Public hospitals that tender for heart catheter rooms need a floor-mounted angiography C-arm: a stand that carries an X-ray tube and a detector on opposite sides of the patient's chest and turns them round it. Staff must reach the head, follow the table lengthwise, and get the stand out of the way quickly for resuscitation. After a power failure they must be able to free the patient by hand. Tenders score uptime, so repairs are done on site.

The stand is wiped daily with disinfectant, and saline and contrast fluid are spilt on it. IEC 60601-1 and 60601-2-43 apply. The table sets the beam's crossing point (the isocentre) 1,060 mm above the floor, and its top floats 160 mm to either side. The imaging parts are bought: tube 36 kg and 180 mm across, collimator 11 kg, detector 8 kg and 240 mm square. Cables may come from the floor or the 2,700 mm ceiling.

| Target | Value |
|---|---|
| Yearly volume | 150 |
| Rotation about the table's long axis | ±130°, 45°/s |
| Tilt to head / feet | 55° / 45°, 18°/s |
| Detector face to isocentre | 150 to 450 mm, 90 mm/s |
| Free depth, isocentre toward head end | at least 750 mm |
| Lengthwise travel, in line with table | at least 450 mm |
| Parking: isocentre moved | at least 1.5 m in 10 s |
| Gap to floor | at least 20 mm |
| Play at isocentre | at most 2 mm |
| Touch force along beam | at most 50 N |
| Step load on base | 1,200 N |
| Pull on any cable or hose | 200 N |
| Mass | at most 750 kg |
| Drive supply | 72 V, 1,950 W |
| Cost without imaging parts | 45,000 euros |

The designer's answer:

**Between the floor and the head**

The C has to pass under the table without touching the floor, yet leave room for a head. I give it an outer radius of 1,025 mm. Contact strips on its lower edges add 8 mm, and with the C rotated about 5° their corner is 1,036 mm from the axis. That leaves 24 mm to the floor. The inner radius is 910 mm, and a 44 mm soft pad leaves 866 mm free toward the head end.

**Following the table and getting away from it**

One pivot under the column would turn the C out of line as soon as it moved. A carriage on a floor rail would keep it in line, but the rail would collect spills. I use two vertical axes, 470 mm apart: a base swivel of ±45° and a column turn of ±35°. Turned against each other by 35°, they carry the isocentre 525 mm lengthwise, with at most 144 mm of sideways drift, which the floating table takes up. Turned the same way, they move it 1.84 m.

The furthest reach from the base pivot is 1.62 m. I estimate guide, C and detector slide at 217 kg and the column at 156 kg. With the 217 kg all placed at the isocentre, which more than makes up for the floor arm left out, the base carries 217 × 9.81 × 1.62 + 156 × 9.81 × 0.47 = 4.2 kN m. Eight M16 anchors on a 650 mm circle then see up to 4 × 4,200 / (8 × 0.65) = 3.2 kN each. The crossed roller ring of 160 × 295 × 35 mm is ordered with a moment rating above this. The same ring serves the C's rotation, where the moment is smaller.

Both vertical axes have a drive of the same design: a 200 W worm gearmotor of 400:1 and an 18-tooth pinion on a 90-tooth wheel. It gives 290 N m. Bringing an estimated 500 kg m² to 9°/s in half a second takes 500 × 0.157 / 0.5 = 157 N m. If a brake closes on the swinging stand, a clutch slips at 110 × 5 = 550 N m and spares the worm. An eccentric sets the gear mesh.

**An unbalanced C over a patient**

With the C at its headward end, I estimate the rotating mass 0.317 m off its axis: 217 × 9.81 × 0.317 = 675 N m. The slewing drive is too weak for that. A belt would put one breakable piece between the brake and the C. I choose a hollow 160:1 strain wave reducer behind a 36:90 steel spur pair. It is rated at 688 N m, and 45°/s asks 3,000 rpm of the 1,000 W motor.

For the tilt, the C slides through a guide. Its 161 kg, by estimate 0.4 m from the isocentre, ask 161 × 9.81 × 0.4 = 632 N m; the drive gives 700. A toothed sector of 1 m radius would need open grease above the patient. I lay two 20 mm toothed belts in a channel in the C's back instead. At 700 N m they pull 700 / 1.02 = 686 N together, and either must hold the C alone. A 400 W motor drives them through a 50:1 worm. The belt tension is kept modest to spare the gearmotor's shaft.

The C is a hollow 6063 extrusion, 180 mm wide, roll-bent soft and then aged. Bending isn't accurate enough for rollers, so the grooves, track seats and belt channel are milled afterwards. Eight eccentric rollers run in the flank grooves and four more on the sides. They run on hard 301 stainless strip, because aluminium would dent. The pins that stop the footward tilt lie beyond the C's end, so its grooves run on into the tube bracket.

The detector slide weighs about 22 kg, or 216 N. A 16 × 5 ball screw with a 150 W motor gives 1,000 N. Holding the slide takes 216 × 0.005 / 2π = 0.17 N m, and a 0.4 N m brake sits on the screw itself, so a broken belt drops nothing. The slide hangs on a 5 mm steel blade in an 8 mm slot, too narrow for a finger.

**Touching people**

The detector housing and collimator cap each float on four springs. The springs start at 17 N, enough to hold up a guard of about 1 kg in any pose, and reach 31 N after 10 mm. Safety edges round both take sideways touches, and sense a body 60 mm away so that the C can slow first.

Without power, one ratchet, clipped to the column, winds lift, rotation and tilt through their closed brakes. It also opens the swivel's clutch, so that the stand can be pushed away.

**What 150 a year pays for**

There are twenty shapes of cover. Injection tools for pieces this large would break the cost aim, so they are vacuum-formed from 3 mm flame-retardant ABS with about 3° of draft. Pedestal, floor arm, column and head are sand-cast in ductile iron; guide body, both C end brackets and the detector arm in A356 aluminium, to keep the overhung mass down. Joint faces are milled. Gears, hub and small blocks are turned or milled from stock, thin plates laser-cut. Five identical boards, one for each axis, drive the motors.

**Hoses that turn with the C**

High voltage, coolant and detector lines hang from the ceiling in a 79 mm hose, pass through the hollow rotation axis and loop over to the C's upper end. The 130° of twist spreads over 2.44 m between grips, about 53° a metre. A second feed comes up through the floor for the first three axes. On the lift, a steel plate behind the shell takes the large cuff's pull. A V-ring under the column and drains in the floor arm are meant to deal with spills.

**Building and mending it**

The plate is anchored first, then come pedestal, arm, column, head and guide. The C is brought up to the guide, the left cheek goes on, the belts are clamped, and the right cheek closes the guide. Tube, lift and detector follow, then the covers that carry hose cuffs, the hoses with their cables, and the remaining covers. For service the left covers come off without disturbing a hose; the two hoses on the C are changed together with their cuffs.

**Check against the brief**

- Rotation, tilt and detector travel: met, at ±130°, 55°/45° and 150 to 450 mm. Their speeds are met by gearing at about 3,000 motor rpm, to be tested under load.
- Free depth: met with the C upright, 866 mm. At full headward tilt the lift housing comes to about 0.7 m, some 0.1 m above the isocentre's height. The detector, 284 mm wide with its housing, hangs nearer even when drawn right back, at 450 × sin 55° + 142 × cos 55° = 450 mm, so I take the target to mean the upright C; the buyer has yet to confirm this.
- Lengthwise travel: met, 525 mm.
- Parking: met, 1.84 m from the middle position; 9.9 s even if the axes move one after the other, with half-second ramps.
- Floor gap: 24 mm by the sizes, which leaves only 4 mm for sag and an uneven floor; to be tested. The stand's sag must be worked out before that, and the contact strips made thinner if it takes too much.
- Play: 0.6 arcmin from the reducer plus 0.03 mm in the mesh give about 0.6 mm from the column turn, at 1,385 mm, and 0.7 mm from the base swivel, at 1,620 mm, 1.3 mm together. Roller play comes on top and has 2 − 1.3 = 0.7 mm left; to be tested once the rollers' eccentrics are set. The guide also sags by an estimated 0.7 mm, but that is bending under the C's weight, the same each time in a given pose, and not play.
- Touch force: 31 N plus 10 N of guard weight, 41 N, and the springs of the two switches on top. These may add (50 − 41) / 2 = 4.5 N each, and must be ordered to that. The lift runs on 90 × 0.05 = 4.5 mm before its brake bites, if relay and brake take the 50 ms I assume; to be tested.
- Step load: to be tested, above all outside the foam ring that supports the base cover. The 3 mm sheet has still to be calculated there; if it is too weak, the foam must reach out round the anchors.
- Hose pull: to be tested. The small cuffs, on two M4 screws in 3 mm ABS, are the weakest; unless a sum shows that the shell bears 200 N, they need a steel plate too.
- Mass: estimated at 665 kg, to be weighed.
- Supply: met at rated load. The stand swings only while the C is braked, so rotation, tilt and lift set the demand: 72 × (12 + 6.2 + 2.4) = 1,483 W. Short peaks of all three together would exceed 1,950 W, so the cabinet's controller holds them to 1,950 / 72 = 27 A in all. It does this by gentler ramps, not by less torque, which would let the C sink. Rated load takes 20.6 A of it, and joint starts are slower; to be tested.
- Freeing by hand: 100 / 5 = 20 turns of the ratchet raise the detector 100 mm; effort and time to be tested.
- Disinfectant and spills: not shown. Most cover seams are open by 0.4 mm, and need a seal like the tube shells' unless a spill test shows that what enters does no harm. Strained ABS can crack under alcohol, so the sheet must be tried in the hospitals' own disinfectants.
- Safety standards: to be tested, once the safety factors of belts, blade and screws that hold weight over the patient are worked out.
- Cost: not costed. Shared rings, slewing drives and boards, formed covers and sand castings serve it.

The drives' thinnest margin is the rotation reducer's, 688 against 675 N m, so the C must be weighed and balanced early. Starting the turn comes on top, but 688 N m is the rating for continuous running: the reducer bears more in short peaks, and the motor's current limit of 1,140 N m leaves 1,140 − 675 = 465 N m for starts. The detector also can't turn about the beam, so its square field turns with the stand.

design.py (build123d, millimetres) builds the pieces and their assembly, and ends with product, the parts list, where each made piece names the folder of its shop programs. Its other words: bodies: what moves as one, the first standing still; joins: how the copies of a body hold; joints: a tree, each at 0 in the pose drawn; stops: copies that meet at the end of a range; couples: gears, screws, belts and cables; followers: pushed along until they touch; springs: their two ends; order: each copy with the way it comes from, and how far; show: about six seconds of the product at work; stands: false if it is held, hung or bolted down; mounted: what a wall, door or bench holds; bends: pressed aside as the other moves; yearly: how many are made in a year; spec: the ratings, loads, sizes and flows of such a product; turn: leaves its place by turning; drives: what moves each axis; tools: tool points with their payload; harnesses: wires and cables with their ends, holds and runs, cut to length. Part 1 of 6:

FILE: design.py
"""Floor-mounted angiography C-arm: base swivel, column turn, C rotation, orbital slide and detector lift."""
import functools
import math
from collections import defaultdict, namedtuple

from build123d import *


# ---------------------------------------------------------------- axes and links
ISO_Z = 1060  # isocentre above the floor
COLUMN_Y = 1385  # isocentre to the column's axis
ARM_L, ARM_ANGLE = 470, 167  # floor pivot to the column's axis, and the arm's heading
ROLL = -38
ROLL_RANGE, TURN_RANGE, SWIVEL_RANGE = 130, 35, 45
HEADWARD, FOOTWARD, STROKE = 55, 45, 300
CEILING = (735, 1374, 2700)

# ---------------------------------------------------------------- skin
WALL, DRAFT = 3, 3  # formed covers
DISC_R, DISC_RIM, DISC_EDGE, DISC_TOP, DISC_FLAT, DISC_HOLE = 390, 16, 64, 126, 200, 152
ARM_COVER_R, ARM_COVER_Z, ARM_COVER_EDGE = (162, 215), (136, 298), 20
COLUMN_HALF, COLUMN_FOOT_HALF, COLUMN_EDGE = 205, 188, 56
SEAM_GAP = 0.4  # between the rims of two covers
TUBE_SEAM, TUBE_SEAL = 1.6, (12, 2, 1)  # the tube shells' rims squeeze an H-shaped seal by a fifth: its width, web and lips
COLUMN_FRONT, COLUMN_SEAM, COLUMN_BACK = -170, 20, 205  # from the column's axis
COLUMN_Z, COLUMN_WAIST = (306, 1220), 720
CAP_FRONT, CAP_TOP, CAP_FLAT, CAP_EDGE = 1244, 1298, 50, 14
# From here on, places on the guide and the C are measured from the isocentre: y toward the stand, z toward the detector.
GUIDE_HALF, GUIDE_BAND_HALF = 141, 130
GUIDE_BAND_R, GUIDE_BAND_ARC = (932, 1085), (-27.2, 9.6)
GUIDE_BACK = [(975, 180, 48), (1210, 180, 60), (1210, -420, 200), (1168, -600, 46), (872, -452, 46), (1000, -150, 500)]  # y, z, corner radius
C_HALF, C_IN, C_OUT, C_ARC = 90, 910, 1025, (-72, 68)
PAD_HALF, PAD_R, PAD_ARC = 56, 866, (-31, 7)
TUBE_Z, BARREL_HALF, BARREL_R, BARREL_EDGE = -780, 315, (133, 117), 16
COLLAR_R, COLLAR_TOP = 128, -637
CHIN_HALF, TUBE_BLEND = 99, 8
CHIN = [(-60, -870, 30), (122, -1028, 30), (365, -960, 30), (305, -790, 45), (60, -665, 30)]
COLLIMATOR_CAP = [(140, -640, 0), (134, -542, 18), (94, -486, 8), (77, -486, 4), (74, -432, 10)]  # radius, z, corner radius
CAP_BAND, BAND_T = (-578, -552), 5  # the safety edge round the cap; it is as thick as the one round the detector
LIFT_HALF, LIFT_STEP = 90, 6
LIFT_FRONT = [(160, 632, 26), (160, 1126, 26), (300, 1126, 26), (300, 632, 26)]
LIFT_BACK = [(204, 626, 28), (204, 1132, 28), (350, 1132, 50), (388, 1030, 120), (388, 760, 60), (318, 626, 34)]
SLIDE_BACK, SLIDE_TOP, SLIDE_EDGE = 155, 1116, 18
SLIDE_ROWS = [(580, -102, 100, 92, 60), (640, -100, 100, 92, 54), (700, -62, 100, 84, 40), (760, 2, 100, 62, 26), (820, 52, 100, 38, 20), (880, 82, 98, 23, 18), (940, 92, 95, 18, 18)]  # z, front y, half width, front and rear corner radii
DETECTOR_W, DETECTOR_CORNER, DETECTOR_FACE, DETECTOR_BAND, DETECTOR_TOP = 284, 40, 450, (512, 540), 578
ROSE = [(152, 0, 0), (150, -12, 6), (92, -22, 30), (64, -62, 70), (57, -130, 6)]  # ceiling rose: radius, z, corner radius

# ---------------------------------------------------------------- fastenings and fits
# Screws are of class 10.9. All but those of the covers go in with threadlocker, as do the nuts of the rollers, the standoffs and the stop pins.
PITCH = {3: 0.5, 4: 0.7, 5: 0.8, 6: 1, 8: 1.25, 10: 1.5, 12: 1.75, 16: 2, 20: 2.5, 36: 1.5}
CLEARANCE = {3: 3.4, 4: 4.5, 5: 5.5, 6: 6.6, 8: 9, 10: 11, 12: 13.5, 16: 17.5}
COUNTERBORE = {3: 6.5, 4: 8, 5: 10, 6: 11, 8: 15, 10: 18, 12: 20}
CAP_HEAD = {3: (5.5, 2.5), 4: (7, 3), 5: (8.5, 4), 6: (10, 5), 8: (13, 6), 10: (16, 8), 12: (18, 10), 16: (24, 14)}  # ISO 4762: head, key
BUTTON_HEAD = {3: (5.7, 2), 4: (7.6, 2.5), 5: (9.5, 3), 6: (10.5, 4)}  # ISO 7380: head, key
COUNTERSUNK_HEAD = {3: (6.72, 2), 5: (11.2, 3)}  # ISO 10642: head, key
STANDOFF = {3: (5.5, 6, 7), 5: (8, 7, 10)}  # across flats, stud, tapped depth
SLIP, REGISTER, LEAD_IN = 0.04, 0.16, 0.8  # clearance of a pilot and of a large milled register, off the shaft; their chamfer
DOWEL_SEAT, DOWEL_SLIP, DOWEL_IN = 7.97, 8.02, 13  # a dowel's tight and free holes, and how deep it is pressed
STOCK, CAST_DRAFT = 3, 1.5
ROLLER_WASHER, ROLLER_NUT, CUFF_WASHER = (24, 13, 2.5), (18, 10.8), (15, 5.3, 1.2)  # ISO 7089, ISO 4032, DIN 9021
RESCUE_HEX, PLUG_HOLE = (5, 7), 10  # the drives' sockets for the rescue ratchet, and the plugged holes over them
RATCHET, RATCHET_HEAD, RATCHET_CLIP = (14, 150, 160), (24, 14), (19, 16, 13)  # handle, its length, bit; the clip's width, length and height of centre

# ---------------------------------------------------------------- slewing ring and drive, z from the ring's upper face
RING_BORE, RING_OD, RING_W, RING_SPLIT, RING_FACE = 160, 295, 35, 227, 212  # crossed roller ring; the seat that touches only its inner ring
RING_PCD, RING_BOLTS, RING_SINK, RING_RECESS, RING_FREE = (184, 270), 12, 11, 3, 244
RING_SEAT = RING_OD + REGISTER  # the ring is bought, so this clearance is in the seat
MODULE, WHEEL_TEETH, PINION_TEETH, BACKLASH = 2.5, 90, 18, 0.1
MESH_SET, MESH_ECCENTRIC = 0.23, (12, 0.5)  # an eccentric (diameter, throw) swings the drive so far into mesh, which leaves 0.03 of play
PINION_X = MODULE * (WHEEL_TEETH + PINION_TEETH) / 2 - MESH_SET
TEETH_Z, WHEEL_BORE, PINION_HUB = (33, 57), 110, (34, 69)
CODE_RING, CAM_ANGLES = (144, 164, 2.5), {"swivel": (-1, -92), "turn": (5, -66)}
DRIVE_FOOT, DRIVE_BRIDGE, DRIVE_SEAT, DRIVE_HALF = 31, 62, 78, (50, 95)
GEARBOX_H, GEARBOX_PILOT, GEARBOX_PCD, GEARBOX_SHAFT, WORM_OFFSET = 72, 56, 75, 18, 40
SLEW_MOTOR_L, ORBIT_MOTOR_L = 115, 140
ROLL_MOTOR, LIFT_SERVO = (80, 160, 70, 16, 35), (42, 125, 30, 8, 25)  # side, length, pilot, shaft, its length
KEYWAYS = {16: (5, 2.3), 18: (6, 2.8)}  # DIN 6885: width, and depth in the hub
STOP_ANGLE, STOP_SLEEVE, BUFFER = 195, (17, 20), (20, 15)
SENSOR, SENSOR_HOLES, SENSOR_SLOT = (30, 16, 12), (10, 11), 2  # length, depth behind its face, thickness; its slots along and behind, and the travel that sets its gap

# ---------------------------------------------------------------- base, floor arm and column
PLATE_D, PLATE_Z, ANCHOR_PCD = 1010, (0, 15), 650  # it lies on the floor instead of in it, and its eight M16 anchors are left to the building
STEP_RING_R = (214, 306)  # inside the anchors
PEDESTAL_D, PEDESTAL_FLANGE, PEDESTAL_PCD, BOSS_BORE = 420, 38, 370, 124
INLET_ANGLE, INLET_SEAT, FLOOR_DUCT = 46, (104, 68), (168, 40)  # the base socket's radius and height; radius and size of its cable's hole
SWIVEL_Z, TURN_Z = 137, 310  # upper faces of the two rings
ARM_R, ARM_WALL, ARM_FLOOR, ARM_PAD, ARM_TOP, DECK_T = (153, 200), 19, 148, 165, 240, 10
DRAINS, DRAIN_D = [(240, 110), (240, -110), (370, 125), (370, -125)], 10  # in the board's well
FOOT_PLAN = (162, -153, 187, 50)  # half width, front, back, corner
FRAME_HALF, FRAME_Y, FRAME_TOP, FRAME_WALL = 160, (-137, 112), 840, (10, 14, 28)  # front, side and top walls

# ---------------------------------------------------------------- C rotation, y from the isocentre
ROLL_Y = 1222  # the ring's front face
HEAD_R, HEAD_BACK, HEAD_FOOT = 154, 1324, 24
HUB_FLANGE, HUB_END, REDUCER_PLATE_T = 1277, 1292, 20
WAVE_BODY, WAVE_FLANGE, WAVE_PCD, WAVE_OUT, WAVE_IN = 175, 220, 200, (150, 110), (80, 70)  # strain wave unit 50: faces with their bolt circles
WAVE_SEAT = WAVE_BODY + REGISTER  # the unit is bought, so this clearance is in the bore
WAVE_BORE, WAVE_BACK, WAVE_PILOT = 60, 52, 90
ROLL_MODULE, ROLL_TEETH, ROLL_BACKLASH, ROLL_GEAR_Y, ROLL_HUB = 1.5, (90, 36), 0.05, (1382, 1394), (32, 1406)  # spur stage ahead of the reducer
GEAR_CASE, GEAR_CASE_Y, GEAR_ROOM = (96, -114, 140, 12), 1368, (146, 1400)  # half width, top, bottom, corner; its front; the wheel's room
CASE_SEAT, SHAFT_SEAL = WAVE_BODY + 0.06, (70, 8)
ROLL_STOP, ROLL_STOP_Y, ROLL_STOP_SPREAD = (16, 45), (1267, 1269), 30  # two screw heads on the hub meet a pin in the head, 11 degrees past the range
MOTOR_BRACKET_Y, MOTOR_BRACKET_T, SPACER_L = 1417, 5, GEAR_CASE_Y - HEAD_BACK - REDUCER_PLATE_T
MOTOR_BRACKET = (92, 905, 1235, 130)  # half width, foot, top, length of its shelf
CABLE_TUBE, CABLE_TUBE_Y, ROLL_CODE_RING = (55, 2), (1255, 1520), (70, 86, 7)
COLLAR_D, ROLL_CODE_GAP = ROLL_CODE_RING[0] - 0.1, 1  # the ring is bonded on the collar; the read head's air gap
AXIS_CUFF_D, AXIS_CUFF_Y, HOSE_SWIVEL, DOG_SCREW = 100, (1460, 1605), (90, 30), (8, 10, 5.5, 2)  # ISO 4028: thread, length, dog, its length

# ---------------------------------------------------------------- guide and C
GUIDE_RIM_R, GUIDE_RIM_ARC, GUIDE_SIDE, GUIDE_WEB, GUIDE_WALL_H = (1036, 1066), (-25.8, 8.3), 94, 8, 84
GUIDE_OUTLINE = [(1035, 152, 0), (1195, 152, 26), (1195, -420, 150), (1158, -560, 34), (942, -452, 0)]
GUIDE_HUB_Y, GUIDE_BORE, GUIDE_PILLARS, PILLAR_HALF = 1182, 124, [(1050, -345), (1105, -480), (1162, 100)], 13
GUIDE_RIB, GUIDE_ROOF = (-89, -71), 126  # a cross rib and a thick top wall box the rim to the hub
GUIDE_FOOT = (1028, 100, 50)  # a cast foot for milling: y where it is cut off, z, half width
GUIDE_PAD, GEARBOX_PAD_D, IDLER_PAD_D = 10, 92, 46  # faced pads stand proud of the web, under the gearmotor and the idlers
CHEEK_R, CHEEK_ARC, CHEEK_T = (952, 1064), (-25.5, 8), 24
DOWEL_SLOT = (10, 8 + SLIP)  # length, width: the upper dowel places a cheek in a round hole, and the lower one clocks it in this slot
GROOVE_R, GROOVE_X, TRACK_T, TRACK_W, TRACK_LIP = (954, 994), 70, 3, 18, 1.5
C_STOCK, C_END_STOCK = 1.5, 0.15  # left for milling after bending, in the grooves and the channel, and at the ends (degrees)
CHANNEL_HALF, CHANNEL_R, C_FLAT = 71, 1017, 58
DUCT_R, DUCT_D = 973, 62
C_PORTS, C_DOWELS = [(-46, 933), (46, 933), (-50, 990), (50, 990)], [(-57, 1006), (57, 1006)]  # x, radius
ROLLER_D, ROLLER_W, ROLLERS = 32, 14, [(4, 1), (1.7, -1), (-19.2, -1), (-21.5, 1)]  # angle; outer or inner track
SIDE_ROLLER_D, SIDE_ROLLER_W, SIDE_ROLLER_R, SIDE_ROLLERS = 30, 15, 1008, (6.3, -23.8)
SIDE_TRACK_R, SIDE_SCREW_R, SIDE_SCREW_ANGLES, SHIM_T = (1000, 1025), 1019.5, range(-68, 68, 12), 1
ROLLER_COLLAR, ROLLER_THROW, IDLER_THROW = (15, 12), 0.5, 4  # eccentrics: they set the rollers' play and the belt's tension
ROLLER_SHOULDER, ROLLER_STUD_L = 28, 28  # 15 kN of preload keeps the shoulder seated under 49 N m, with 54 MPa under the washer
PULLEY_R, PULLEY_ANGLE, BELT_X, BELT_SPACING = 1128, -13, 36, 24  # two belts side by side; either one holds the C alone
IDLER_D, IDLER_RING, IDLER_L, IDLER_SPREAD = 60, (2, 50), 58, 2.44  # 60 is what a T10 belt asks of an idler on its back
CLAMP_ANGLE, CLAMP_SPAN, CLAMP_HALF, COMB_T, COMB_TEETH = -70, 240, (34, 32), 2, 6  # the lower clamp, and the belt's teeth from it to the upper one
WIPER, WIPER_FOOT, WIPER_PLAY, FINGER_GAP = (30, 24), (22, 12), 2, 25  # a wiper fills each groove at both mouths of the guide: its width and length; its foot on the cheek
BUFFER_R = sum(GROOVE_R) / 2  # the stop pins meet the wipers, and at the ends of the range they are still a finger's gap away
GROOVE_BUFFERS = [end + s * (travel + math.degrees((WIPER[1] + FINGER_GAP + BUFFER[0] / 2) / BUFFER_R)) for end, s, travel in ((CHEEK_ARC[1], 1, HEADWARD), (CHEEK_ARC[0], -1, FOOTWARD))]
KEEPER_ANGLES, GROOVE_END, GROOVE_CORNER = (GROOVE_BUFFERS[0] + 1, GROOVE_BUFFERS[1] - 1), -76.2, 7  # the grooves run on into the tube bracket
TAPE_X, READER_ANGLE = -14, -7.3
STRIP, STRIP_START, STRIP_END = (16, 8), -48, -91  # black contact strips: from an angle on the C to a place under the tube bracket
TUBE_END, TUBE_BRACKET_L, TUBE_BRACKET_H, PAD_T = -77.5, 98, 118, 22  # the bracket's middle, half length and height
TUBE_D, TUBE_HALF, PORT_Z, CRADLE_X, CRADLE_T, CRADLE_RING, CRADLE_SLIT = 180, 262, -670, 63, 24, 16, 6
TUBE_PIN_IN, PROXIMITY = 8, (80, 80, 40)
BARREL_POST_ANGLES, BARREL_POST, CHIN_POST = (160, 240), (105.8, 20, 3.65), (155, -850, 15)  # the shells' posts near their seam: foot radius, length and grip; y, z and length

# ---------------------------------------------------------------- detector lift
RAIL_SEAT, LIFT_PLATE_T, LIFT_PLATE_HALF, STRUT_HALF, BOARD_SEAT = 225, 18, 70, 48, 1022
RAIL_X, RAIL_Z, RAIL_H, BLOCK_Z = 50, (668, 1108), 28, (1001, 1074)
SCREW_Y, THREAD_Z, NUT_Z, LIFT_BELT_Z = 203, (700, 1070), 1020, 650
SADDLE_Y, SADDLE_RELIEF, SADDLE_Z = 169, (30, 181), (970, 1105)
NECK_HALF, NECK_BACK, NECK_Z = 22, 146, (985, 1098)  # the cast arm
NECK_Y, NECK_FLANGE, BLADE_T, SLOT_HALF = (138, 149, 165, 172), 17, 5, 4  # a steel blade between two flanges; its slot admits no finger
SLOT_LIP, RAIL_SHOULDER, FLOATING_BLOCK_H, SCREW_BRAKE = (14, 1), 2, 16, (37, 32)
PANEL_W, PANEL_Z, PLUG_WINDOW = 240, (464, 528), ((58, 86), (-14, 64))
CUFF_PLATE, CUFF_PLATE_T, CUFF_PLATE_SPOTS = ((234, 342), (838, 1014), 12), 5, [(258, 1003), (330, 1002), (262, 849), (310, 858)]
LIFT_EDGE_Z, DUCT_LEAN, DUCT_GRIP_AT = (688, 1085), 20, (-3, 13)  # the shells' outer posts; the grip in the pad leans toward the cuff, off centre and behind the face

# ---------------------------------------------------------------- collision guards: detector housing and collimator cap float on springs
GUARD_TRAVEL, GUARD_T, GUARD_PIN, GUARD_SWITCH = 10, 8, (6, 40), (10, 20)
GUARD_SPRING = (8.5, 0.7, 14, 44)  # outside, wire, coils, free length: four of them hold with 17 N and give way with 31 N
CHAMBER_D, GUARD_RING_D = 100, 180
FRAME_RIM, EDGE_RELAY = 3.5, (50, 30, 18)  # the detector frame's rim, under its safety edge; the unit that reads such an edge

# ---------------------------------------------------------------- hoses, boards and belts
HOSE_D, SMALL_HOSE_D = 79, 40
Cuff = namedtuple("Cuff", "bore wall lean length flange screws skew thread more_screws lock")  # lock: bore and thickness of the ring that lies in a corrugation
BIG_CUFF, SMALL_CUFF = Cuff(HOSE_D, 4, 45, 86, 66, 62, 25, 5, ((10, 57), (-10, -57)), (71, 3)), Cuff(SMALL_HOSE_D, 3.5, 50, 62, 42, 34, 0, 4, (), (35, 2))
CUFF_FLANGE, CUFF_PORT, CUFF_BEAD, HOSE_END = 4, 84, (3.5, 10, 2.5), 8  # the bead's wall, its seat on the cuff and its lip; the hose's end behind the lock ring
CABLE_GRIP_L, BUNDLES = 30, (35, 31, 10)  # the bundle in the large hoses, in the C and in the small hose
BOARD, BOARD_HOLES, BOARD_POST = (120, 80, 1.6), (55, 35), 10
Belt = namedtuple("Belt", "pitch width back land depth root tip")  # back and land from the pitch line; a tooth's depth and widths
HTD3, T10 = Belt(3, 9, 0.8, 0.38, 1.15, 1.9, 1), Belt(10, 20, 1.1, 0.9, 2.5, 5.3, 3.5)
TWIN = T10._replace(width=BELT_SPACING + T10.width)
LIFT_TEETH, ORBIT_TEETH = (54, 20, 85), 32  # large pulley, small pulley, belt
BUS_PINS = ["+72V", "+72V", "STOP_A", "STOP_B", "CAN_H", "GND", "PE", "GND", "PE", "CAN_L"]
CAN_PINS = (5, 10, 9)  # the pair and its screen
MOTOR_PINS = ["BRAKE", "+24V_SAFE", "ENC_A", "ENC_B", "+24V", "GND", None, "U", "U", "V", "V", "W", "W", "PE"]
READER_PINS, LIMIT_PINS, BRAKE_PINS = ["+24V", "GND", "POS_A", "POS_B"], [["+24V", "GND", f"LIMIT{k}"] for k in (1, 2)], MOTOR_PINS[:2]


# ================================================================ frames
X, Y, Z = Vector(1, 0, 0), Vector(0, 1, 0), Vector(0, 0, 1)
LOW = (Align.CENTER, Align.CENTER, Align.MIN)
SIDES = (1, -1)


def polar(radius, angle):
    return radius * math.cos(math.radians(angle)), radius * math.sin(math.radians(angle))


def on_c(x, radius, angle):
    """A place in the C's frame, by its radius from the isocentre."""
    return Vector(x, *polar(radius, angle))


def frame(at, z, x=None):
    z = Vector(z).normalized()
    return Plane(at, x or (X if abs(z.X) < 1e-6 else Y if abs(z.Y) < 1e-6 else z.cross(Z)), z)


def point(place, at):
    return (place * Location(Vector(at))).position


def heading(place, way):
    return point(place, way) - place.position


def circle_of(pcd, count, z=0, start=0):
    return [(*polar(pcd / 2, start + 360 * k / count), z) for k in range(count)]


def belt_span(belt, teeth):
    """The distance between two pulleys that takes up an endless belt."""
    big, small, loop = teeth
    free, step = belt.pitch * (loop - (big + small) / 2), belt.pitch * (big - small) / math.pi
    return (free + math.sqrt(free ** 2 - 2 * step ** 2)) / 4


def cap_radius(z):
    (r0, z0, _), (r1, z1, _) = COLLIMATOR_CAP[:2]
    return r0 + (r1 - r0) * (z - z0) / (z1 - z0)


COLUMN = Pos(0, COLUMN_Y, 0)
ARM = COLUMN * Rot(0, 0, ARM_ANGLE) * Pos(-ARM_L, 0, 0)
GANTRY = Pos(0, 0, ISO_Z) * Rot(0, ROLL, 0)  # guide, C and lift
SWIVEL = Pos(0, 0, SWIVEL_Z)  # in the arm
SWIVEL_WHEEL = SWIVEL * Rot(0, 0, 4 * 360 / WHEEL_TEETH)  # turned by four teeth, so that its cams fall between its bolts
TURN = Pos(0, 0, TURN_Z) * Rot(0, 0, 90)  # in the column
TURN_ON_ARM = ARM.inverse() * COLUMN * TURN
SPINDLE = frame((0, 0, 0), Y).location  # z along the rotation axis from the isocentre, y downward
HEAD = Pos(0, -COLUMN_Y, ISO_Z) * SPINDLE  # in the column
WAVE = Pos(0, 0, HEAD_BACK) * Rot(180, 0, 0)  # on the spindle
TUBE_BRACKET_R = C_OUT * math.cos(math.radians(C_ARC[0] - TUBE_END))  # its underside meets the C's rims
TUBE_BRACKET = frame(on_c(0, TUBE_BRACKET_R, TUBE_END), on_c(0, -1, TUBE_END)).location
ORBIT_DRIVE = frame(on_c(-GUIDE_PAD, PULLEY_R, PULLEY_ANGLE), -X, Z).location
ROLL_SPAN, LIFT_SPAN = ROLL_MODULE * sum(ROLL_TEETH) / 2, belt_span(HTD3, LIFT_TEETH)
BELT_R = CHANNEL_R + T10.depth + T10.land  # pitch line on the C
CLAMP_ANGLES = (CLAMP_ANGLE + math.degrees(CLAMP_SPAN * T10.pitch / BELT_R), CLAMP_ANGLE)
IDLERS = [on_c(GUIDE_PAD, BELT_R + T10.back + IDLER_D / 2, PULLEY_ANGLE + s * IDLER_SPREAD) for s in SIDES]
IDLER_FRAMES = [frame(at, X, (0, at.Y, at.Z)).location for at in IDLERS]
GUIDE_SEAT = GUIDE_SIDE - SHIM_T
RING_BACK, BRACKET_BACK, PLATE_BACK = ROLL_Y + RING_W, MOTOR_BRACKET_Y + MOTOR_BRACKET_T, RAIL_SEAT + LIFT_PLATE_T
HEAD_Y = (RING_BACK - RING_RECESS - COLUMN_Y, HEAD_BACK - SHIM_T - COLUMN_Y)
FOOT_TOP, FRAME_INSIDE, CHEEK_OUT = TURN_Z + DRIVE_FOOT, FRAME_Y[0] + FRAME_WALL[0], GUIDE_SIDE + CHEEK_T

# Sensors lie on z = 0 and look toward -y; cuffs lean toward their +x; clips hold along their y.
SLEW_SENSORS = [frame((PINION_X - DRIVE_HALF[0], y, TEETH_Z[1] + 4), -X, -Y).location for y in (0, -47)]
ROLL_SENSORS = [frame((-ROLL_CODE_RING[1] / 2 - ROLL_CODE_GAP, 0, BRACKET_BACK), Z, Y).location, frame((0, -COLLAR_D / 2 - 4, BRACKET_BACK + BOARD_POST), Z, -X).location]
ORBIT_SENSORS = [frame(on_c(-GUIDE_WEB - k * SENSOR[2], CHANNEL_R + 4, READER_ANGLE), -X, on_c(0, 1, READER_ANGLE + 90)).location for k in (0, 1)]
LIFT_SENSORS = [frame((-LIFT_PLATE_HALF, RAIL_SEAT - 3, z), -X, Z).location for z in (NUT_Z + 28, NUT_Z + 2 - STROKE)]
GUIDE_CUFF = frame((GUIDE_HALF, 1100, 100), X, on_c(0, 1, -90 - BIG_CUFF.skew)).location
LIFT_CUFF = frame((LIFT_HALF + LIFT_STEP, 288, 934), X, on_c(0, 1, -BIG_CUFF.skew)).location
REAR_PORT = frame((0, COLUMN_BACK, ISO_Z), Y).location  # on the column
SMALL_CUFFS = [frame((LIFT_HALF + LIFT_STEP, 322, 798), X, on_c(0, 1, -10)).location, frame((SLIDE_ROWS[3][2], 104, 778), X, on_c(0, 1, -45)).location]
LID_PLUGS = [Rot(0, 0, a) * frame((0, 0.1 - DETECTOR_W / 2, DETECTOR_BAND[1] + 12), -Y).location for a in (0, 90, -90)]
GUIDE_PLUGS = {s: frame(on_c(s * GUIDE_BAND_HALF, sum(GROOVE_R) / 2 - 4, ROLLERS[2][0]), X * s).location for s in SIDES}
LIFT_PLUG = frame((LIFT_HALF, 192, 957), X).location  # the lift's screw and rails are greased through its hole
WIPERS = {s: [frame(on_c(s * GUIDE_SIDE, BUFFER_R, a), on_c(0, way, a + 90), X * s).location for a, way in zip(CHEEK_ARC, (-1, 1))] for s in SIDES}
ORBIT_SOCKET = point(ORBIT_DRIVE, (-62 - ORBIT_MOTOR_L, WORM_OFFSET, GEARBOX_H / 2))  # at the motor's back
RESCUE_PLUGS = {"Arm cover": Pos(PINION_X, 0, ARM_COVER_Z[1]), "Service cover": frame((0, COLUMN_BACK, ISO_Z - ROLL_SPAN), Y).location,
                "Left guide cover": frame((ORBIT_SOCKET.X, ORBIT_SOCKET.Y, -576.3), (-math.tan(math.radians(DRAFT)), 0, -1)).location, "Right lift shell": frame((0, SCREW_Y, LIFT_FRONT[0][1]), -Z).location}
RATCHET_PLACE = frame((-40, COLUMN_BACK + RATCHET_CLIP[2], 760), -Z).location  # on the service cover, handle down
BASE_SOCKET = Rot(0, 0, INLET_ANGLE) * frame((INLET_SEAT[0], 0, INLET_SEAT[1]), X).location
RIM_X, TRACK_X, BRAKE_Z = (CHANNEL_HALF + C_HALF - TRACK_T) / 2, (GROOVE_X + C_HALF - TRACK_LIP) / 2, THREAD_Z[1] + FLOATING_BLOCK_H
PROXIMITY_FRAMES = [frame((s * TUBE_HALF, 0, TUBE_Z), X * s, Y * s).location for s in SIDES]
# A guard's pins and switches stand on z = 0, and its z points at the patient.
Guard = namedtuple("Guard", "place pins switches")
GUARDS = {"detector": Guard(frame(Z * (DETECTOR_BAND[0] - SEAM_GAP / 2 + GUARD_TRAVEL), -Z).location, [(u * 121, v * 121, 0) for u in SIDES for v in SIDES], [(s * 130, 0, 0) for s in SIDES]),
          "collimator": Guard(Pos(0, 0, COLLIMATOR_CAP[2][1] - WALL - GUARD_PIN[1]) * Rot(0, 0, 180), circle_of(126, 4, 0, 45), [(s * 70, 0, 0) for s in SIDES])}
EDGE_RELAYS = {"detector": frame((-73, -5, DETECTOR_BAND[1]), Z, Y).location, "collimator": frame((0, 70, -580), Y).location}  # terminals for the loop on top, for the edge's lead toward -x
EDGE_LEADS = {"detector": frame((-70, -DETECTOR_W / 2 - FRAME_RIM, PANEL_Z[1]), Y).location, "collimator": frame((-cap_radius(sum(CAP_BAND) / 2), 0, sum(CAP_BAND) / 2), X).location}  # on each edge's back
ARM_BOARD = frame((283, 0, ARM_FLOOR), Z, -Y).location
COLUMN_BOARDS = [frame((0, FRAME_INSIDE, z), Y, -X).location for z in (570, 720)]
GUIDE_BOARD = frame((-GUIDE_WEB, 1117, -148), -X, -Y).location
LIFT_BOARD = frame((0, PLATE_BACK, 1066), Y, -X).location

# ================================================================ screws and their holes
Bore = namedtuple("Bore", "at into d depth kind")  # kind: through, flat, tap, tap through, ream, ream through


class Screws(namedtuple("Screws", "m length seats into grip sink button", defaults=(0, False))):
    """A set of screws: thread, length, the places under their heads, their way in, the thickness that they clamp and their counterbore."""

    def moved(self, *places):
        return self._replace(seats=[point(p, s) for p in places for s in self.seats], into=[heading(p, w) for p in places for _, w in self.each()])

    def each(self):
        ways = self.into if isinstance(self.into, list) else [self.into] * len(self.seats)
        return [(Vector(s), Vector(w)) for s, w in zip(self.seats, ways)]

    def clear(self, depth=None, start=0):
        sunk = [Bore(s - w * self.sink, w, COUNTERBORE[self.m], self.sink, "flat") for s, w in self.each()] if self.sink else []
        return sunk + [Bore(s + w * (start - self.sink), w, CLEARANCE[self.m], self.sink + (depth or self.grip), "through") for s, w in self.each()]

    def tapped(self, through=0):
        depth = through or math.ceil(self.length - self.grip + 2 * PITCH[self.m])
        return [Bore(s + w * self.grip, w, self.m, depth, "tap through" if through else "tap") for s, w in self.each()]


def posts(m, length, feet, up, clamped=WALL):
    """Standoffs on a face, and the button screws that hold a cover or board on them."""
    screw = next(n for n in (6, 8, 10, 12, 16) if n >= clamped + 1.3 * m)
    return Screws(m, STANDOFF[m][1], feet, -Vector(up), 0), length, Screws(m, screw, [Vector(f) + Vector(up) * (length + clamped) for f in feet], -Vector(up), clamped, 0, True)


def cuff_screws(cuff, length):
    spots = [*(polar(s * cuff.screws, 90 + cuff.skew) for s in SIDES), *cuff.more_screws]
    return Screws(cuff.thread, length, [(*at, CUFF_FLANGE) for at in spots], -Z, CUFF_FLANGE + WALL, 0, True)


def rescue_hole(cover):
    return [Bore(RESCUE_PLUGS[cover].position, heading(RESCUE_PLUGS[cover], -Z), PLUG_HOLE, WALL + 1, "through")]


def keeper_holes(screws):
    return [h._replace(kind="countersunk through") for h in screws.clear(screws.grip - GROOVE_R[1] + GROOVE_R[0])] + screws.tapped()


def spot_faces(studs, d, depth):
    return [Bore(at - into * depth, into, d, depth, "flat") for at, into in studs.each()]


def port_screws(angle, way, sink):
    into = on_c(0, way, angle + 90)
    return Screws(10, 50, [on_c(x, r, angle) - into * PAD_T for x, r in C_PORTS], into, PAD_T, sink)


def dowel_holes(places, tight):
    """Each place lies on the joint's face, with its z out of the piece that holds the dowel tight."""
    return [Bore(p.position, heading(p, -Z), DOWEL_SEAT, DOWEL_IN + 1, "ream") if tight else Bore(p.position, heading(p, Z), DOWEL_SLIP, 17, "ream") for p in places]


def mesh_holes(place):
    """Under a slewing drive: for its pivot, and for the eccentric that sets its mesh."""
    return dowel_holes([place * DRIVE_PIVOT], True) + [Bore((place * DRIVE_SETTER).position, -Z, DOWEL_SLIP, DOWEL_IN + 1, "ream")]


def clip_screw(d):
    return Screws(5, 8, [(max(14, d // 2 + 9), 0, 2)], -Z, 2, 0, True)


def guard_studs(name):
    place, pins, switches = GUARDS[name]
    return Screws(5, 9.5, pins, -Z, 0).moved(place), Screws(6, 8, switches, -Z, 0).moved(place)


def guard_holes(name):
    """In the piece that carries a guard, and in its ring."""
    pins, switches = guard_studs(name)
    return pins.tapped() + switches.tapped(), [Bore(at - into * GUARD_PIN[1], into, CLEARANCE[GUARD_PIN[0]], GUARD_T, "through") for at, into in pins.each()]


OUTER_SCREWS = Screws(10, 40, circle_of(RING_PCD[1], RING_BOLTS, RING_SINK - RING_W, 15), Z, RING_W - RING_SINK, RING_SINK)
WHEEL_SCREWS = Screws(10, 100, circle_of(RING_PCD[0], RING_BOLTS, TEETH_Z[1] - 11, 15), -Z, TEETH_Z[1] - 11 + RING_W, 11)
CAM_SCREWS = {axis: Screws(5, 8, [(*polar(RING_PCD[0] / 2, a), TEETH_Z[1]) for a in angles], -Z, 0, 0, True) for axis, angles in CAM_ANGLES.items()}
DRIVE_SCREWS = Screws(8, 50, [(PINION_X + x, s * 84, DRIVE_SEAT - 10) for x in (0, 36) for s in SIDES], -Z, DRIVE_SEAT - 10 - DRIVE_FOOT, 10)
GEARBOX_SCREWS = Screws(6, 20, circle_of(GEARBOX_PCD, 4, -9, 45), Z, 9, 7)
SENSOR_SCREWS = Screws(3, 16, [(s * SENSOR_HOLES[0], SENSOR_HOLES[1], SENSOR[2]) for s in SIDES], -Z, SENSOR[2])
ORBIT_SENSOR_SCREWS = SENSOR_SCREWS._replace(length=30, grip=2 * SENSOR[2]).moved(ORBIT_SENSORS[1])
BOARD_POSTS = posts(3, BOARD_POST, [(u * BOARD_HOLES[0], v * BOARD_HOLES[1], 0) for u in SIDES for v in SIDES], Z, BOARD[2])
DRIVE_PIVOT, DRIVE_SETTER = (Pos(PINION_X + 18, y, DRIVE_FOOT) for y in (-84, 84))
SOCKET_SCREWS = Screws(3, 10, [(u * 9.9, v * 9.9, 3) for u in SIDES for v in SIDES], -Z, 3)  # M23 flange, 25 square
STOP_STUDS = {span: Screws(8, 8, [(*polar(RING_PCD[1] / 2, STOP_ANGLE + s * (span + 9)), ARM_TOP + DECK_T - TURN_Z) for s in SIDES], -Z, 0) for span in (SWIVEL_RANGE, TURN_RANGE)}
ANCHORS = Screws(16, 100, circle_of(ANCHOR_PCD, 8, PLATE_Z[1]), -Z, PLATE_Z[1] - PLATE_Z[0])
PEDESTAL_SCREWS = Screws(12, 35, circle_of(PEDESTAL_PCD, 8, PEDESTAL_FLANGE, 22.5), -Z, PEDESTAL_FLANGE - PLATE_Z[1])
DISC_POSTS = posts(5, DISC_TOP - WALL - PEDESTAL_FLANGE, [(*polar(184, a), PEDESTAL_FLANGE) for a in (75, 105, 255, 285)], Z)
DECK_SCREWS = Screws(8, 25, [(x + polar(r - 11, s * a)[0], polar(r - 11, s * a)[1], ARM_TOP + DECK_T) for s in SIDES for x, r, a in (
    (0, ARM_R[0], 155), *((ARM_L * k / 4, ARM_R[0] + (ARM_R[1] - ARM_R[0]) * k / 4, 96) for k in range(5)), (ARM_L, ARM_R[1], 60), (ARM_L, ARM_R[1], 20))], -Z, DECK_T)
ARM_POSTS = posts(5, ARM_COVER_Z[1] - WALL - ARM_TOP - DECK_T, [(x, s * y, ARM_TOP + DECK_T) for x, y in ((-95, 75), (235, 138), (600, 115)) for s in SIDES], Z)
COLUMN_SCREWS = Screws(12, 40, [(s * 140, y, FOOT_TOP - 17) for s in SIDES for y in (-108, -74, 0, 84)], Z, 17, 17)
HEAD_SCREWS = Screws(12, 45, [(s * 112, y, FRAME_TOP + HEAD_FOOT - 2) for s in SIDES for y in (-15, 30, 75)], -Z, HEAD_FOOT - 2, 8)
HEAD_DOWELS = [Vector(s * 60, 30, FRAME_TOP) for s in SIDES]
FRONT_POSTS = posts(5, FRAME_Y[0] - COLUMN_FRONT - WALL, [(s * x, FRAME_Y[0], z) for s in SIDES for x, z in ((100, 420), (30, 790))], -Y)
UPPER_POSTS = posts(5, HEAD_Y[0] - COLUMN_FRONT - WALL, [(s * 120, HEAD_Y[0], 900) for s in SIDES], -Y)
FOOT_POSTS = posts(5, COLUMN_BACK - WALL - FOOT_PLAN[2], [(s * 60, FOOT_PLAN[2], TURN_Z + 15) for s in SIDES], Y)
REAR_POSTS = posts(5, COLUMN_BACK - WALL - FRAME_Y[1], [(s * 90, FRAME_Y[1], FRAME_TOP - 12) for s in SIDES], Y)
HEAD_POSTS = posts(5, COLUMN_Y + COLUMN_BACK - WALL - BRACKET_BACK, [(s * 60, BRACKET_BACK - COLUMN_Y, ISO_Z + 115) for s in SIDES], Y)
CAP_POSTS = posts(5, CAP_TOP - WALL - MOTOR_BRACKET[2], [(s * 75, y, MOTOR_BRACKET[2]) for s in SIDES for y in (65, 140)], Z)
HUB_SCREWS = Screws(10, 80, circle_of(RING_PCD[0], RING_BOLTS, HUB_FLANGE, 15), -Z, HUB_FLANGE - ROLL_Y)
OUTPUT_SCREWS = Screws(8, 40, circle_of(WAVE_OUT[1], 12, HUB_END - 30), Z, 30, 10)
WAVE_SCREWS = Screws(8, 30, circle_of(WAVE_PCD, 12, HEAD_BACK - 16), Z, 16)
PLATE_SCREWS = Screws(8, 35, circle_of(2 * HEAD_R - 32, 6, HEAD_BACK + REDUCER_PLATE_T), -Z, REDUCER_PLATE_T + SHIM_T)
GEAR_SCREWS = Screws(4, 16, circle_of(WAVE_IN[1], 6, ROLL_GEAR_Y[1]), -Z, 10)
ROLL_STOP_SCREWS = Screws(10, 20, [(0, RING_FACE / 2 - 1, ROLL_STOP_Y[0])], -Y, 0).moved(*(Rot(0, 0, s * ROLL_STOP_SPREAD) for s in SIDES))
ROLL_STOP_PIN = frame((0, -RING_FACE / 2 - 1, ROLL_STOP_Y[1]), -Y).location
SPACER_SCREWS = Screws(8, 90, [(u * 80, v * 102, BRACKET_BACK) for u in SIDES for v in SIDES], -Z, BRACKET_BACK - HEAD_BACK - REDUCER_PLATE_T)
ROLL_MOTOR_SCREWS = Screws(5, 20, circle_of(90, 4, MOTOR_BRACKET_Y + 10, 45), -Z, 10).moved(Pos(0, ROLL_SPAN, 0))
COLLAR_SCREWS = Screws(5, 6, [(*polar(COLLAR_D / 2, s * (ROLL_RANGE + 8) - 90), BRACKET_BACK + 17) for s in SIDES], [Vector(*polar(-1, s * (ROLL_RANGE + 8) - 90)) for s in SIDES], 0, 0, True)
COLLAR_SET_SCREW = Vector(0, -CABLE_TUBE[0] / 2, BRACKET_BACK + 17)  # its tip
CUFF_DOGS = [frame((*polar(CABLE_TUBE[0] / 2, a), (AXIS_CUFF_Y[0] + CABLE_TUBE_Y[1]) / 2), (*polar(1, a), 0)).location for a in (0, 120, 240)]  # they pin the axis cuff to the cable tube
CHEEK_SCREWS = {s: Screws(10, 35, [on_c(s * (CHEEK_OUT - 11), 1050, a) for a in (7.2, 3.9, -1.6, -4.2, -18.6, -21.8, -24.7)], X * -s, CHEEK_T + SHIM_T - 11, 11) for s in SIDES}
CHEEK_DOWELS = {s: [on_c(s * GUIDE_SIDE, 1050, a) for a in (1.6, -20.2)] for s in SIDES}
ROLLER_FRAMES = {s: [frame(on_c(s * GUIDE_SIDE, sum(GROOVE_R) / 2 + track * ((GROOVE_R[1] - GROOVE_R[0] - ROLLER_D) / 2 - TRACK_T), a), X * -s).location for a, track in ROLLERS] for s in SIDES}
PIN_SCREWS = {s: [on_c(s * (C_HALF + SIDE_ROLLER_D / 2 + 5), CHEEK_R[0] + 20, a) for a in SIDE_ROLLERS] for s in SIDES}  # their tips, on the side rollers' pins
IDLER_SCREWS = Screws(10, 80, [point(place, (IDLER_THROW, 0, IDLER_L)) for place in IDLER_FRAMES], -X, IDLER_L)
GUIDE_POSTS = {s: posts(5, GUIDE_HALF - WALL - RING_FACE / 2, [(s * RING_FACE / 2, y, z) for y, z in GUIDE_PILLARS[:3 if s < 0 else 2]], X * s) for s in SIDES}
GUIDE_CUFF_POSTS = [posts(5, GUIDE_HALF - WALL - x, [(x, GUIDE_CUFF.position.Y + s * BIG_CUFF.screws, GUIDE_CUFF.position.Z)], X, WALL + CUFF_FLANGE) for x, s in ((RING_FACE / 2, 1), (CHEEK_OUT, -1))]
CLAMPS = [frame(on_c(BELT_X, CHANNEL_R, a), on_c(0, 1, a)).location for a in CLAMP_ANGLES]
CLAMP_SCREWS = Screws(6, 20, [(s * 28.5, 0, 12) for s in SIDES], -Z, 12, 0, True)
BUFFER_STUDS = [Screws(8, 8, [on_c(s * GROOVE_X, BUFFER_R, a) for s in SIDES], [X * -s for s in SIDES], 0) for a in GROOVE_BUFFERS]
WIPER_SCREWS = Screws(6, 20, [(14, s * 7, 8) for s in SIDES], -Z, 8, WIPER_FOOT[1] - 8)
ORBIT_CAMS = Screws(5, 8, [on_c(TAPE_X - 11, CHANNEL_R, READER_ANGLE + a) for a in (HEADWARD, -FOOTWARD)], [on_c(0, -1, READER_ANGLE + a) for a in (HEADWARD, -FOOTWARD)], 0, 0, True)
LOWER_PORT_SCREWS, UPPER_PORT_SCREWS = port_screws(C_ARC[0], 1, 180), port_screws(C_ARC[1], -1, 150)
LOWER_DOWELS, UPPER_DOWELS = ([frame(on_c(x, r, a), on_c(0, way, a + 90)).location for x, r in C_DOWELS] for a, way in zip(C_ARC, (-1, 1)))
KEEPERS = {s: [frame(on_c(s * TRACK_X, GROOVE_R[0], a), on_c(0, 1, a)).location for a in KEEPER_ANGLES] for s in SIDES}
KEEPER_SCREWS = [Screws(5, 80, [(0, 0, r - GROOVE_R[0])], -Z, r - GROOVE_R[0]).moved(KEEPERS[1][k], KEEPERS[-1][k]) for k, r in enumerate((C_OUT, TUBE_BRACKET_R + 1))]  # through both tracks of a groove, at each end
SIDE_SCREWS = {s: Screws(3, 10, [on_c(s * C_HALF, SIDE_SCREW_R, a) for a in SIDE_SCREW_ANGLES], X * -s, TRACK_T) for s in SIDES}
CRADLE_SCREWS = Screws(10, 45, [(0, y, TUBE_BRACKET_H + 25) for y in (10, 48)], -Z, 25)
CRADLES = [Pos(s * (CRADLE_X + CRADLE_T / 2), 0, 0) for s in SIDES]
TUBE_AXIS = point(TUBE_BRACKET.inverse(), (0, 0, TUBE_Z))
PINCH_SCREW = Screws(8, 40, [TUBE_AXIS + (0, TUBE_D / 2 + 26, 24)], -Z, 24 + CRADLE_SLIT / 2)
CRADLE_DOWEL, TUBE_PIN = Pos(0, -60, TUBE_BRACKET_H), frame(TUBE_AXIS - Y * (TUBE_D / 2), -Y).location  # the pins set the beam's direction and its place
PROXIMITY_SCREWS = Screws(5, 16, [(0, s * 30, 8) for s in SIDES], -Z, 8, PROXIMITY[2] - 8)
COLLIMATOR_SCREWS = Screws(6, 20, [(u * 40, v * 84, PORT_Z + 10) for u in SIDES for v in SIDES], -Z, 10)
CAP_SCREWS = Screws(4, 10, circle_of(171, 4, COLLIMATOR_CAP[2][1], 45), -Z, WALL, 0, True)
TUBE_POSTS = {s: posts(5, BARREL_HALF - WALL - TUBE_HALF, [(s * TUBE_HALF, v * 60, TUBE_Z) for v in SIDES], X * s) for s in SIDES}
BARREL_POSTS = {s: [posts(5, BARREL_POST[1], [on_c(s * (CRADLE_X + CRADLE_T / 2), BARREL_POST[0], a) + Z * TUBE_Z], on_c(0, 1, a), BARREL_POST[2]) for a in BARREL_POST_ANGLES] for s in SIDES}

CHIN_POSTS = {s: posts(5, CHIN_POST[2], [(s * (CHIN_HALF - WALL - CHIN_POST[2]), *CHIN_POST[:2])], X * s) for s in SIDES}
SHELL_POSTS = {s: [TUBE_POSTS[s], CHIN_POSTS[s], *BARREL_POSTS[s]] for s in SIDES}
RELAY_SCREWS = Screws(3, 25, [(s * 19, -9, EDGE_RELAY[2]) for s in SIDES], -Z, EDGE_RELAY[2])
RAIL_SCREWS = Screws(4, 20, [(s * RAIL_X, RAIL_SEAT - 10, RAIL_Z[0] + 40 + 60 * k) for s in SIDES for k in range(7)], Y, 10, 5)
SADDLE_SCREWS = Screws(4, 20, [(s * RAIL_X + u * 13, RAIL_SEAT - RAIL_H - 16, z + v * 13) for s in SIDES for z in BLOCK_Z for u in SIDES for v in SIDES], Y, 16, 12)
NUT_BLOCK_SCREWS = Screws(5, 16, [(s * 24, SADDLE_Y + 6, NUT_Z + z) for s in SIDES for z in (10, 30)], Y, 6, 6)
NUT_SCREWS = Screws(5, 20, circle_of(38, 4, NUT_Z - 10, 45), Z, 10).moved(Pos(0, SCREW_Y, 0))  # DIN 69051 flange
BEARING_SCREWS = [Screws(5, 45, [(s * 22, RAIL_SEAT - 35, z) for s in SIDES], Y, 35, 7) for z in (THREAD_Z[0] - 11, THREAD_Z[1] + 8)]
MOTOR_PLATE_SCREWS = Screws(5, 16, [(s * 36, RAIL_SEAT + 9, RAIL_Z[0] - 4) for s in SIDES], Z, 4)
LIFT_MOTOR_SCREWS = Screws(4, 10, circle_of(46, 4, -4, 45), Z, 4)
LIFT_MOTOR = Pos(0, SCREW_Y + LIFT_SPAN, RAIL_Z[0])
FLAG_SCREWS = Screws(4, 12, [(-LIFT_PLATE_HALF - 6, 187, NUT_Z + z) for z in (8, 22)], X, 6, 0, True)
NECK_SCREWS = Screws(8, 35, [(s * 10, NECK_Y[0] - 25, z) for s in SIDES for z in (NECK_Z[0] + 14, NECK_Z[1] - 16)], Y, 25, 9)
BLADE_SCREWS = Screws(5, 10, [(s * 11, NECK_Y[3] + 3.5, z) for s in SIDES for z in (NECK_Z[0] + 8, NECK_Z[0] + 24, NECK_Z[1] - 24, NECK_Z[1] - 8)], -Y, 3.5, 5.5)
BRAKE_SCREWS = Screws(3, 35, [(u * 13.5, SCREW_Y + v * 13.5, BRAKE_Z + 29) for u in SIDES for v in SIDES], -Z, 29, SCREW_BRAKE[1] - 29)
FRAME_SCREWS = Screws(8, 25, [(s * 44, y, DETECTOR_BAND[1] + 14) for s in SIDES for y in (-38, 84)], -Z, 14, 4)
PANEL_SCREWS = Screws(6, 20, [(u * 100, v * 80, DETECTOR_BAND[1]) for u in SIDES for v in SIDES], -Z, DETECTOR_BAND[1] - PANEL_Z[1])
LID_POSTS = posts(5, DETECTOR_TOP - WALL - DETECTOR_BAND[1], [(u * 108, v * 106, DETECTOR_BAND[1]) for u in SIDES for v in SIDES], Z)
HOUSING_SCREWS = Screws(3, 10, [(DETECTOR_W / 2 - 1.2, v * 70, GUARD_PIN[1] - GUARD_T / 2) for v in SIDES], -X, 3.5, 0, True).moved(*(GUARDS["detector"].place * Rot(0, 0, a) for a in (0, 180)))
LIFT_POSTS = posts(5, LIFT_CUFF.position.X - WALL - STRUT_HALF, [(-STRUT_HALF, 305, z) for z in (987, 863)], -X)
LIFT_EDGE_POSTS = {s: posts(5, LIFT_CUFF.position.X - WALL - LIFT_PLATE_HALF, [(s * LIFT_PLATE_HALF, RAIL_SEAT + LIFT_PLATE_T / 2, z) for z in LIFT_EDGE_Z], X * s) for s in SIDES}
CUFF_PLATE_POSTS = posts(5, LIFT_POSTS[1] - CUFF_PLATE_T, [(STRUT_HALF, *at) for at in CUFF_PLATE_SPOTS], X, CUFF_PLATE_T)
SLIDE_POSTS = {s: [posts(5, row[2] - WALL - NECK_HALF, [(s * NECK_HALF, y, z)], X * s) for row, y, z in ((SLIDE_ROWS[-1], 124, 1040), (SLIDE_ROWS[0], 40, 610))] for s in SIDES}
CEILING_ANCHORS = Screws(8, 50, circle_of(170, 4, -5), Z, 5)
CEILING_SCREWS = Screws(4, 12, circle_of(HOSE_D + 34, 4, -12, 45), Z, 7, 0, True)
ROSE_SCREWS = Screws(3, 10, circle_of(HOSE_D + 16, 6, ROSE[-1][1]), Z, WALL, 0, True)

# Cable clips by the piece that carries them: bundle, place.
CLIPS = {
    "Drive bracket": [(10, frame((PINION_X + 18, -66, DRIVE_SEAT), Z, -Y).location)],
    "Arm deck": [*((11, frame((x, 120, ARM_TOP + DECK_T), Z, Y).location) for x in (40, 190)), (17, TURN_ON_ARM * frame((0, -130, ARM_TOP + DECK_T - TURN_Z), Z, X).location)],
    "Column": [*((d, frame((x, FRAME_INSIDE, z), Y, X * x).location) for d, x, z in ((10, -105, 470), (17, 105, 520), (10, 105, 660))), (10, frame((-125, FRAME_Y[1], FRAME_TOP - 14), Y, -X).location)],
    "Motor bracket": [(6, frame((-82, BRACKET_BACK - COLUMN_Y, ISO_Z - 42), Y, X).location)],
    "Left cheek": [(8, frame(on_c(-CHEEK_OUT, 1052, PULLEY_ANGLE), -X, on_c(0, -1, PULLEY_ANGLE)).location)],
    "Lift bracket": [(9, frame((-STRUT_HALF, 265, z), -X, Y).location) for z in (850, 992)],
    "Tube bracket": [(BUNDLES[1], Pos(0, 54, 10))],
}
# Earth studs by the piece that they bond; each lead leaves along its stud's x.
EARTHS = {
    "Arm deck": [frame((300, s * 135, ARM_TOP + DECK_T), Z, -X if s > 0 else Y).location for s in SIDES],
    "Column": [frame((80, FRAME_INSIDE, 640), Y, -Z).location],
    "Guide body": [frame((-GUIDE_WEB, 1115, 100), -X, -Z).location],
    "Lift bracket": [frame((-STRUT_HALF, 345, 1002), -X, -Y).location],
    "X-ray tube": [frame((0, TUBE_D / 2 + 4, TUBE_Z + 12), Y, -X).location],
    "Detector frame": [frame((90, -60, DETECTOR_BAND[1]), Z, Y).location],
}
STRIP_LEADS = [frame((s * (RIM_X - 2), -40, 0), (-s, 0, 1)).location for s in SIDES]  # in the tube bracket: each contact strip covers the hole for its leads
LEAD_HOLES = [Bore(point(place, Z * -3), heading(place, Z), 6, 32, "through") for place in STRIP_LEADS]


def clip_holes(piece, through=0):
    return [hole for d, place in CLIPS[piece] for hole in clip_screw(d).moved(place).tapped(through)]


def earth_holes(piece, through=0):
    return Screws(5, 8, [(0, 0, 0)], -Z, 0).moved(*EARTHS[piece]).tapped(through)


BARREL_STUDS = [studs.moved((TUBE_BRACKET * CRADLES[0]).inverse()) for studs, *_ in BARREL_POSTS[1]]  # in a cradle, each on a flat


def cradle_post_holes():
    """A cradle fits either side, so the chin's post has a seat in both of its faces."""
    back = {s: (TUBE_BRACKET * place).inverse() for s, place in zip(SIDES, CRADLES)}
    chin, sunk = [CHIN_POSTS[s][0].moved(back[s]) for s in SIDES], CRADLE_X + CRADLE_T + CHIN_POST[2] + WALL - CHIN_HALF
    barrel = [hole for studs in BARREL_STUDS for hole in studs.tapped()]
    return barrel + [hole for studs in chin for hole in spot_faces(studs, 15, sunk)] + chin[0].tapped(CRADLE_T - 2 * sunk)


def cheek_holes(s):
    (collar, deep), out = ROLLER_COLLAR, X * s
    holes = [Bore(on_c(s * (C_HALF + SIDE_ROLLER_D / 2), CHEEK_R[0] - 0.1, a), on_c(0, 1, a), 10.02, 80, "ream") for a in SIDE_ROLLERS]
    holes += [Bore(CHEEK_DOWELS[s][0] + out * CHEEK_T, -out, DOWEL_SLIP, CHEEK_T, "ream through")] + [Bore(tip + out * 8, -out, 5, 9, "tap through") for tip in PIN_SCREWS[s]]
    for at in (point(place, (0, ROLLER_THROW, -CHEEK_T)) for place in ROLLER_FRAMES[s]):
        holes += [Bore(at, -out, 26, CHEEK_T - deep, "flat"), Bore(at, -out, collar, CHEEK_T, "ream through")]
    keyholes = [Bore(Vector(CHEEK_OUT, at.Y, at.Z), -X, 11, CHEEK_T, "through") for at in IDLER_SCREWS.seats]  # for the key at the idlers
    return CHEEK_SCREWS[s].clear(CHEEK_T - CHEEK_SCREWS[s].sink) + holes + WIPER_SCREWS.moved(*WIPERS[s]).tapped() + (GUIDE_CUFF_POSTS[1][0].tapped() + keyholes if s > 0 else clip_holes("Left cheek"))


HOLES = {
    "Floor plate": ANCHORS.clear() + PEDESTAL_SCREWS.tapped(ANCHORS.grip),
    "Pedestal": PEDESTAL_SCREWS.clear() + WHEEL_SCREWS.moved(SWIVEL_WHEEL).tapped() + DISC_POSTS[0].tapped() + STOP_STUDS[SWIVEL_RANGE].moved(SWIVEL).tapped()
    + [Bore(point(BASE_SOCKET, Z * 4), heading(BASE_SOCKET, -Z), 38, 4, "flat"), Bore(BASE_SOCKET.position, heading(BASE_SOCKET, -Z), 20, 44, "through")] + SOCKET_SCREWS.moved(BASE_SOCKET).tapped(),
    "Base disc half": DISC_POSTS[2].clear()[:2] + [Bore(Vector(0, DISC_R, 40), -Y, 22, 6, "through")],  # a finger draws it off
    "Floor arm": OUTER_SCREWS.moved(SWIVEL).tapped() + DRIVE_SCREWS.moved(SWIVEL).tapped() + WHEEL_SCREWS.moved(TURN_ON_ARM).tapped() + DECK_SCREWS.tapped()
    + BOARD_POSTS[0].moved(ARM_BOARD).tapped() + mesh_holes(SWIVEL) + [Bore(Vector(*at, ARM_FLOOR), -Z, DRAIN_D, ARM_FLOOR - SWIVEL_Z + RING_RECESS, "through") for at in DRAINS],
    "Arm deck": DECK_SCREWS.clear() + ARM_POSTS[0].tapped(DECK_T) + STOP_STUDS[TURN_RANGE].moved(TURN_ON_ARM).tapped(DECK_T) + clip_holes("Arm deck", DECK_T) + earth_holes("Arm deck", DECK_T),
    "Arm cover": ARM_POSTS[2].clear()[:4] + rescue_hole("Arm cover"),
    "Arm nose cover": ARM_POSTS[2].clear()[4:],
    "Slew wheel": WHEEL_SCREWS.clear(TEETH_Z[1] - 11) + CAM_SCREWS["swivel"].tapped() + CAM_SCREWS["turn"].tapped(),
    "Slew pinion": [Bore(Vector(PINION_HUB[0] / 2, 0, PINION_HUB[1] - 6), -X, 5, 6, "tap through")],
    "Drive bracket": DRIVE_SCREWS.clear() + GEARBOX_SCREWS.moved(Pos(PINION_X, 0, DRIVE_SEAT)).clear() + SENSOR_SCREWS.moved(*SLEW_SENSORS).tapped() + clip_holes("Drive bracket")
    + dowel_holes([DRIVE_PIVOT], False),
    "Column foot": OUTER_SCREWS.moved(TURN).tapped() + DRIVE_SCREWS.moved(TURN).tapped() + COLUMN_SCREWS.clear() + FOOT_POSTS[0].tapped() + mesh_holes(TURN),
    "Column": COLUMN_SCREWS.tapped() + [Bore(at, -Z, DOWEL_SEAT, 14, "ream") for at in HEAD_DOWELS] + HEAD_SCREWS.tapped(FRAME_WALL[2] + 5) + FRONT_POSTS[0].tapped(FRAME_WALL[0]) + REAR_POSTS[0].tapped()
    + [h._replace(at=h.at + h.into * h.depth, into=-h.into) for h in BOARD_POSTS[0].moved(*COLUMN_BOARDS).tapped(FRAME_WALL[0]) + clip_holes("Column", FRAME_WALL[0])[:3] + earth_holes("Column", FRAME_WALL[0])] + clip_holes("Column")[3:],
    "Column head": HEAD_SCREWS.clear() + [Bore(at, Z, 8.02, 17, "ream") for at in HEAD_DOWELS] + OUTER_SCREWS.moved(HEAD * Pos(0, 0, RING_BACK)).tapped() + PLATE_SCREWS.moved(HEAD).tapped() + UPPER_POSTS[0].tapped()
    + [Bore(point(HEAD, (0, -HEAD_R, ROLL_STOP_Y[1])), -Z, ROLL_STOP[0] - 0.03, HEAD_R - RING_FREE / 2 + 1, "ream through")],
    "Right column cover": FRONT_POSTS[2].clear()[:2] + UPPER_POSTS[2].clear()[:1],
    "Left column cover": FRONT_POSTS[2].clear()[2:] + UPPER_POSTS[2].clear()[1:],
    "Service cover": FOOT_POSTS[2].clear() + REAR_POSTS[2].clear() + rescue_hole("Service cover"),
    "Column rear cover": HEAD_POSTS[2].clear(),
    "Column cap": CAP_POSTS[2].clear(),
    "Rotation hub": HUB_SCREWS.clear(HUB_FLANGE - RING_BACK) + OUTPUT_SCREWS.clear() + ROLL_STOP_SCREWS.tapped(),
    "Reducer shim": PLATE_SCREWS.clear(SHIM_T, REDUCER_PLATE_T),
    "Rotation wheel": GEAR_SCREWS.clear(),
    "Rotation pinion": [Bore(Vector(ROLL_HUB[0] / 2, 0, ROLL_HUB[1] - 6), -X, 5, 6, "tap through")],
    "Reducer plate": PLATE_SCREWS.clear(REDUCER_PLATE_T) + WAVE_SCREWS.tapped(REDUCER_PLATE_T) + SPACER_SCREWS.tapped(REDUCER_PLATE_T),
    "Motor bracket": SPACER_SCREWS.moved(HEAD).clear(MOTOR_BRACKET_T) + CAP_POSTS[0].tapped(MOTOR_BRACKET_T) + HEAD_POSTS[0].tapped(MOTOR_BRACKET_T)
    + SENSOR_SCREWS.moved(HEAD * ROLL_SENSORS[0], HEAD * Pos(0, 0, -BOARD_POST) * ROLL_SENSORS[1]).tapped(MOTOR_BRACKET_T) + clip_holes("Motor bracket", MOTOR_BRACKET_T),
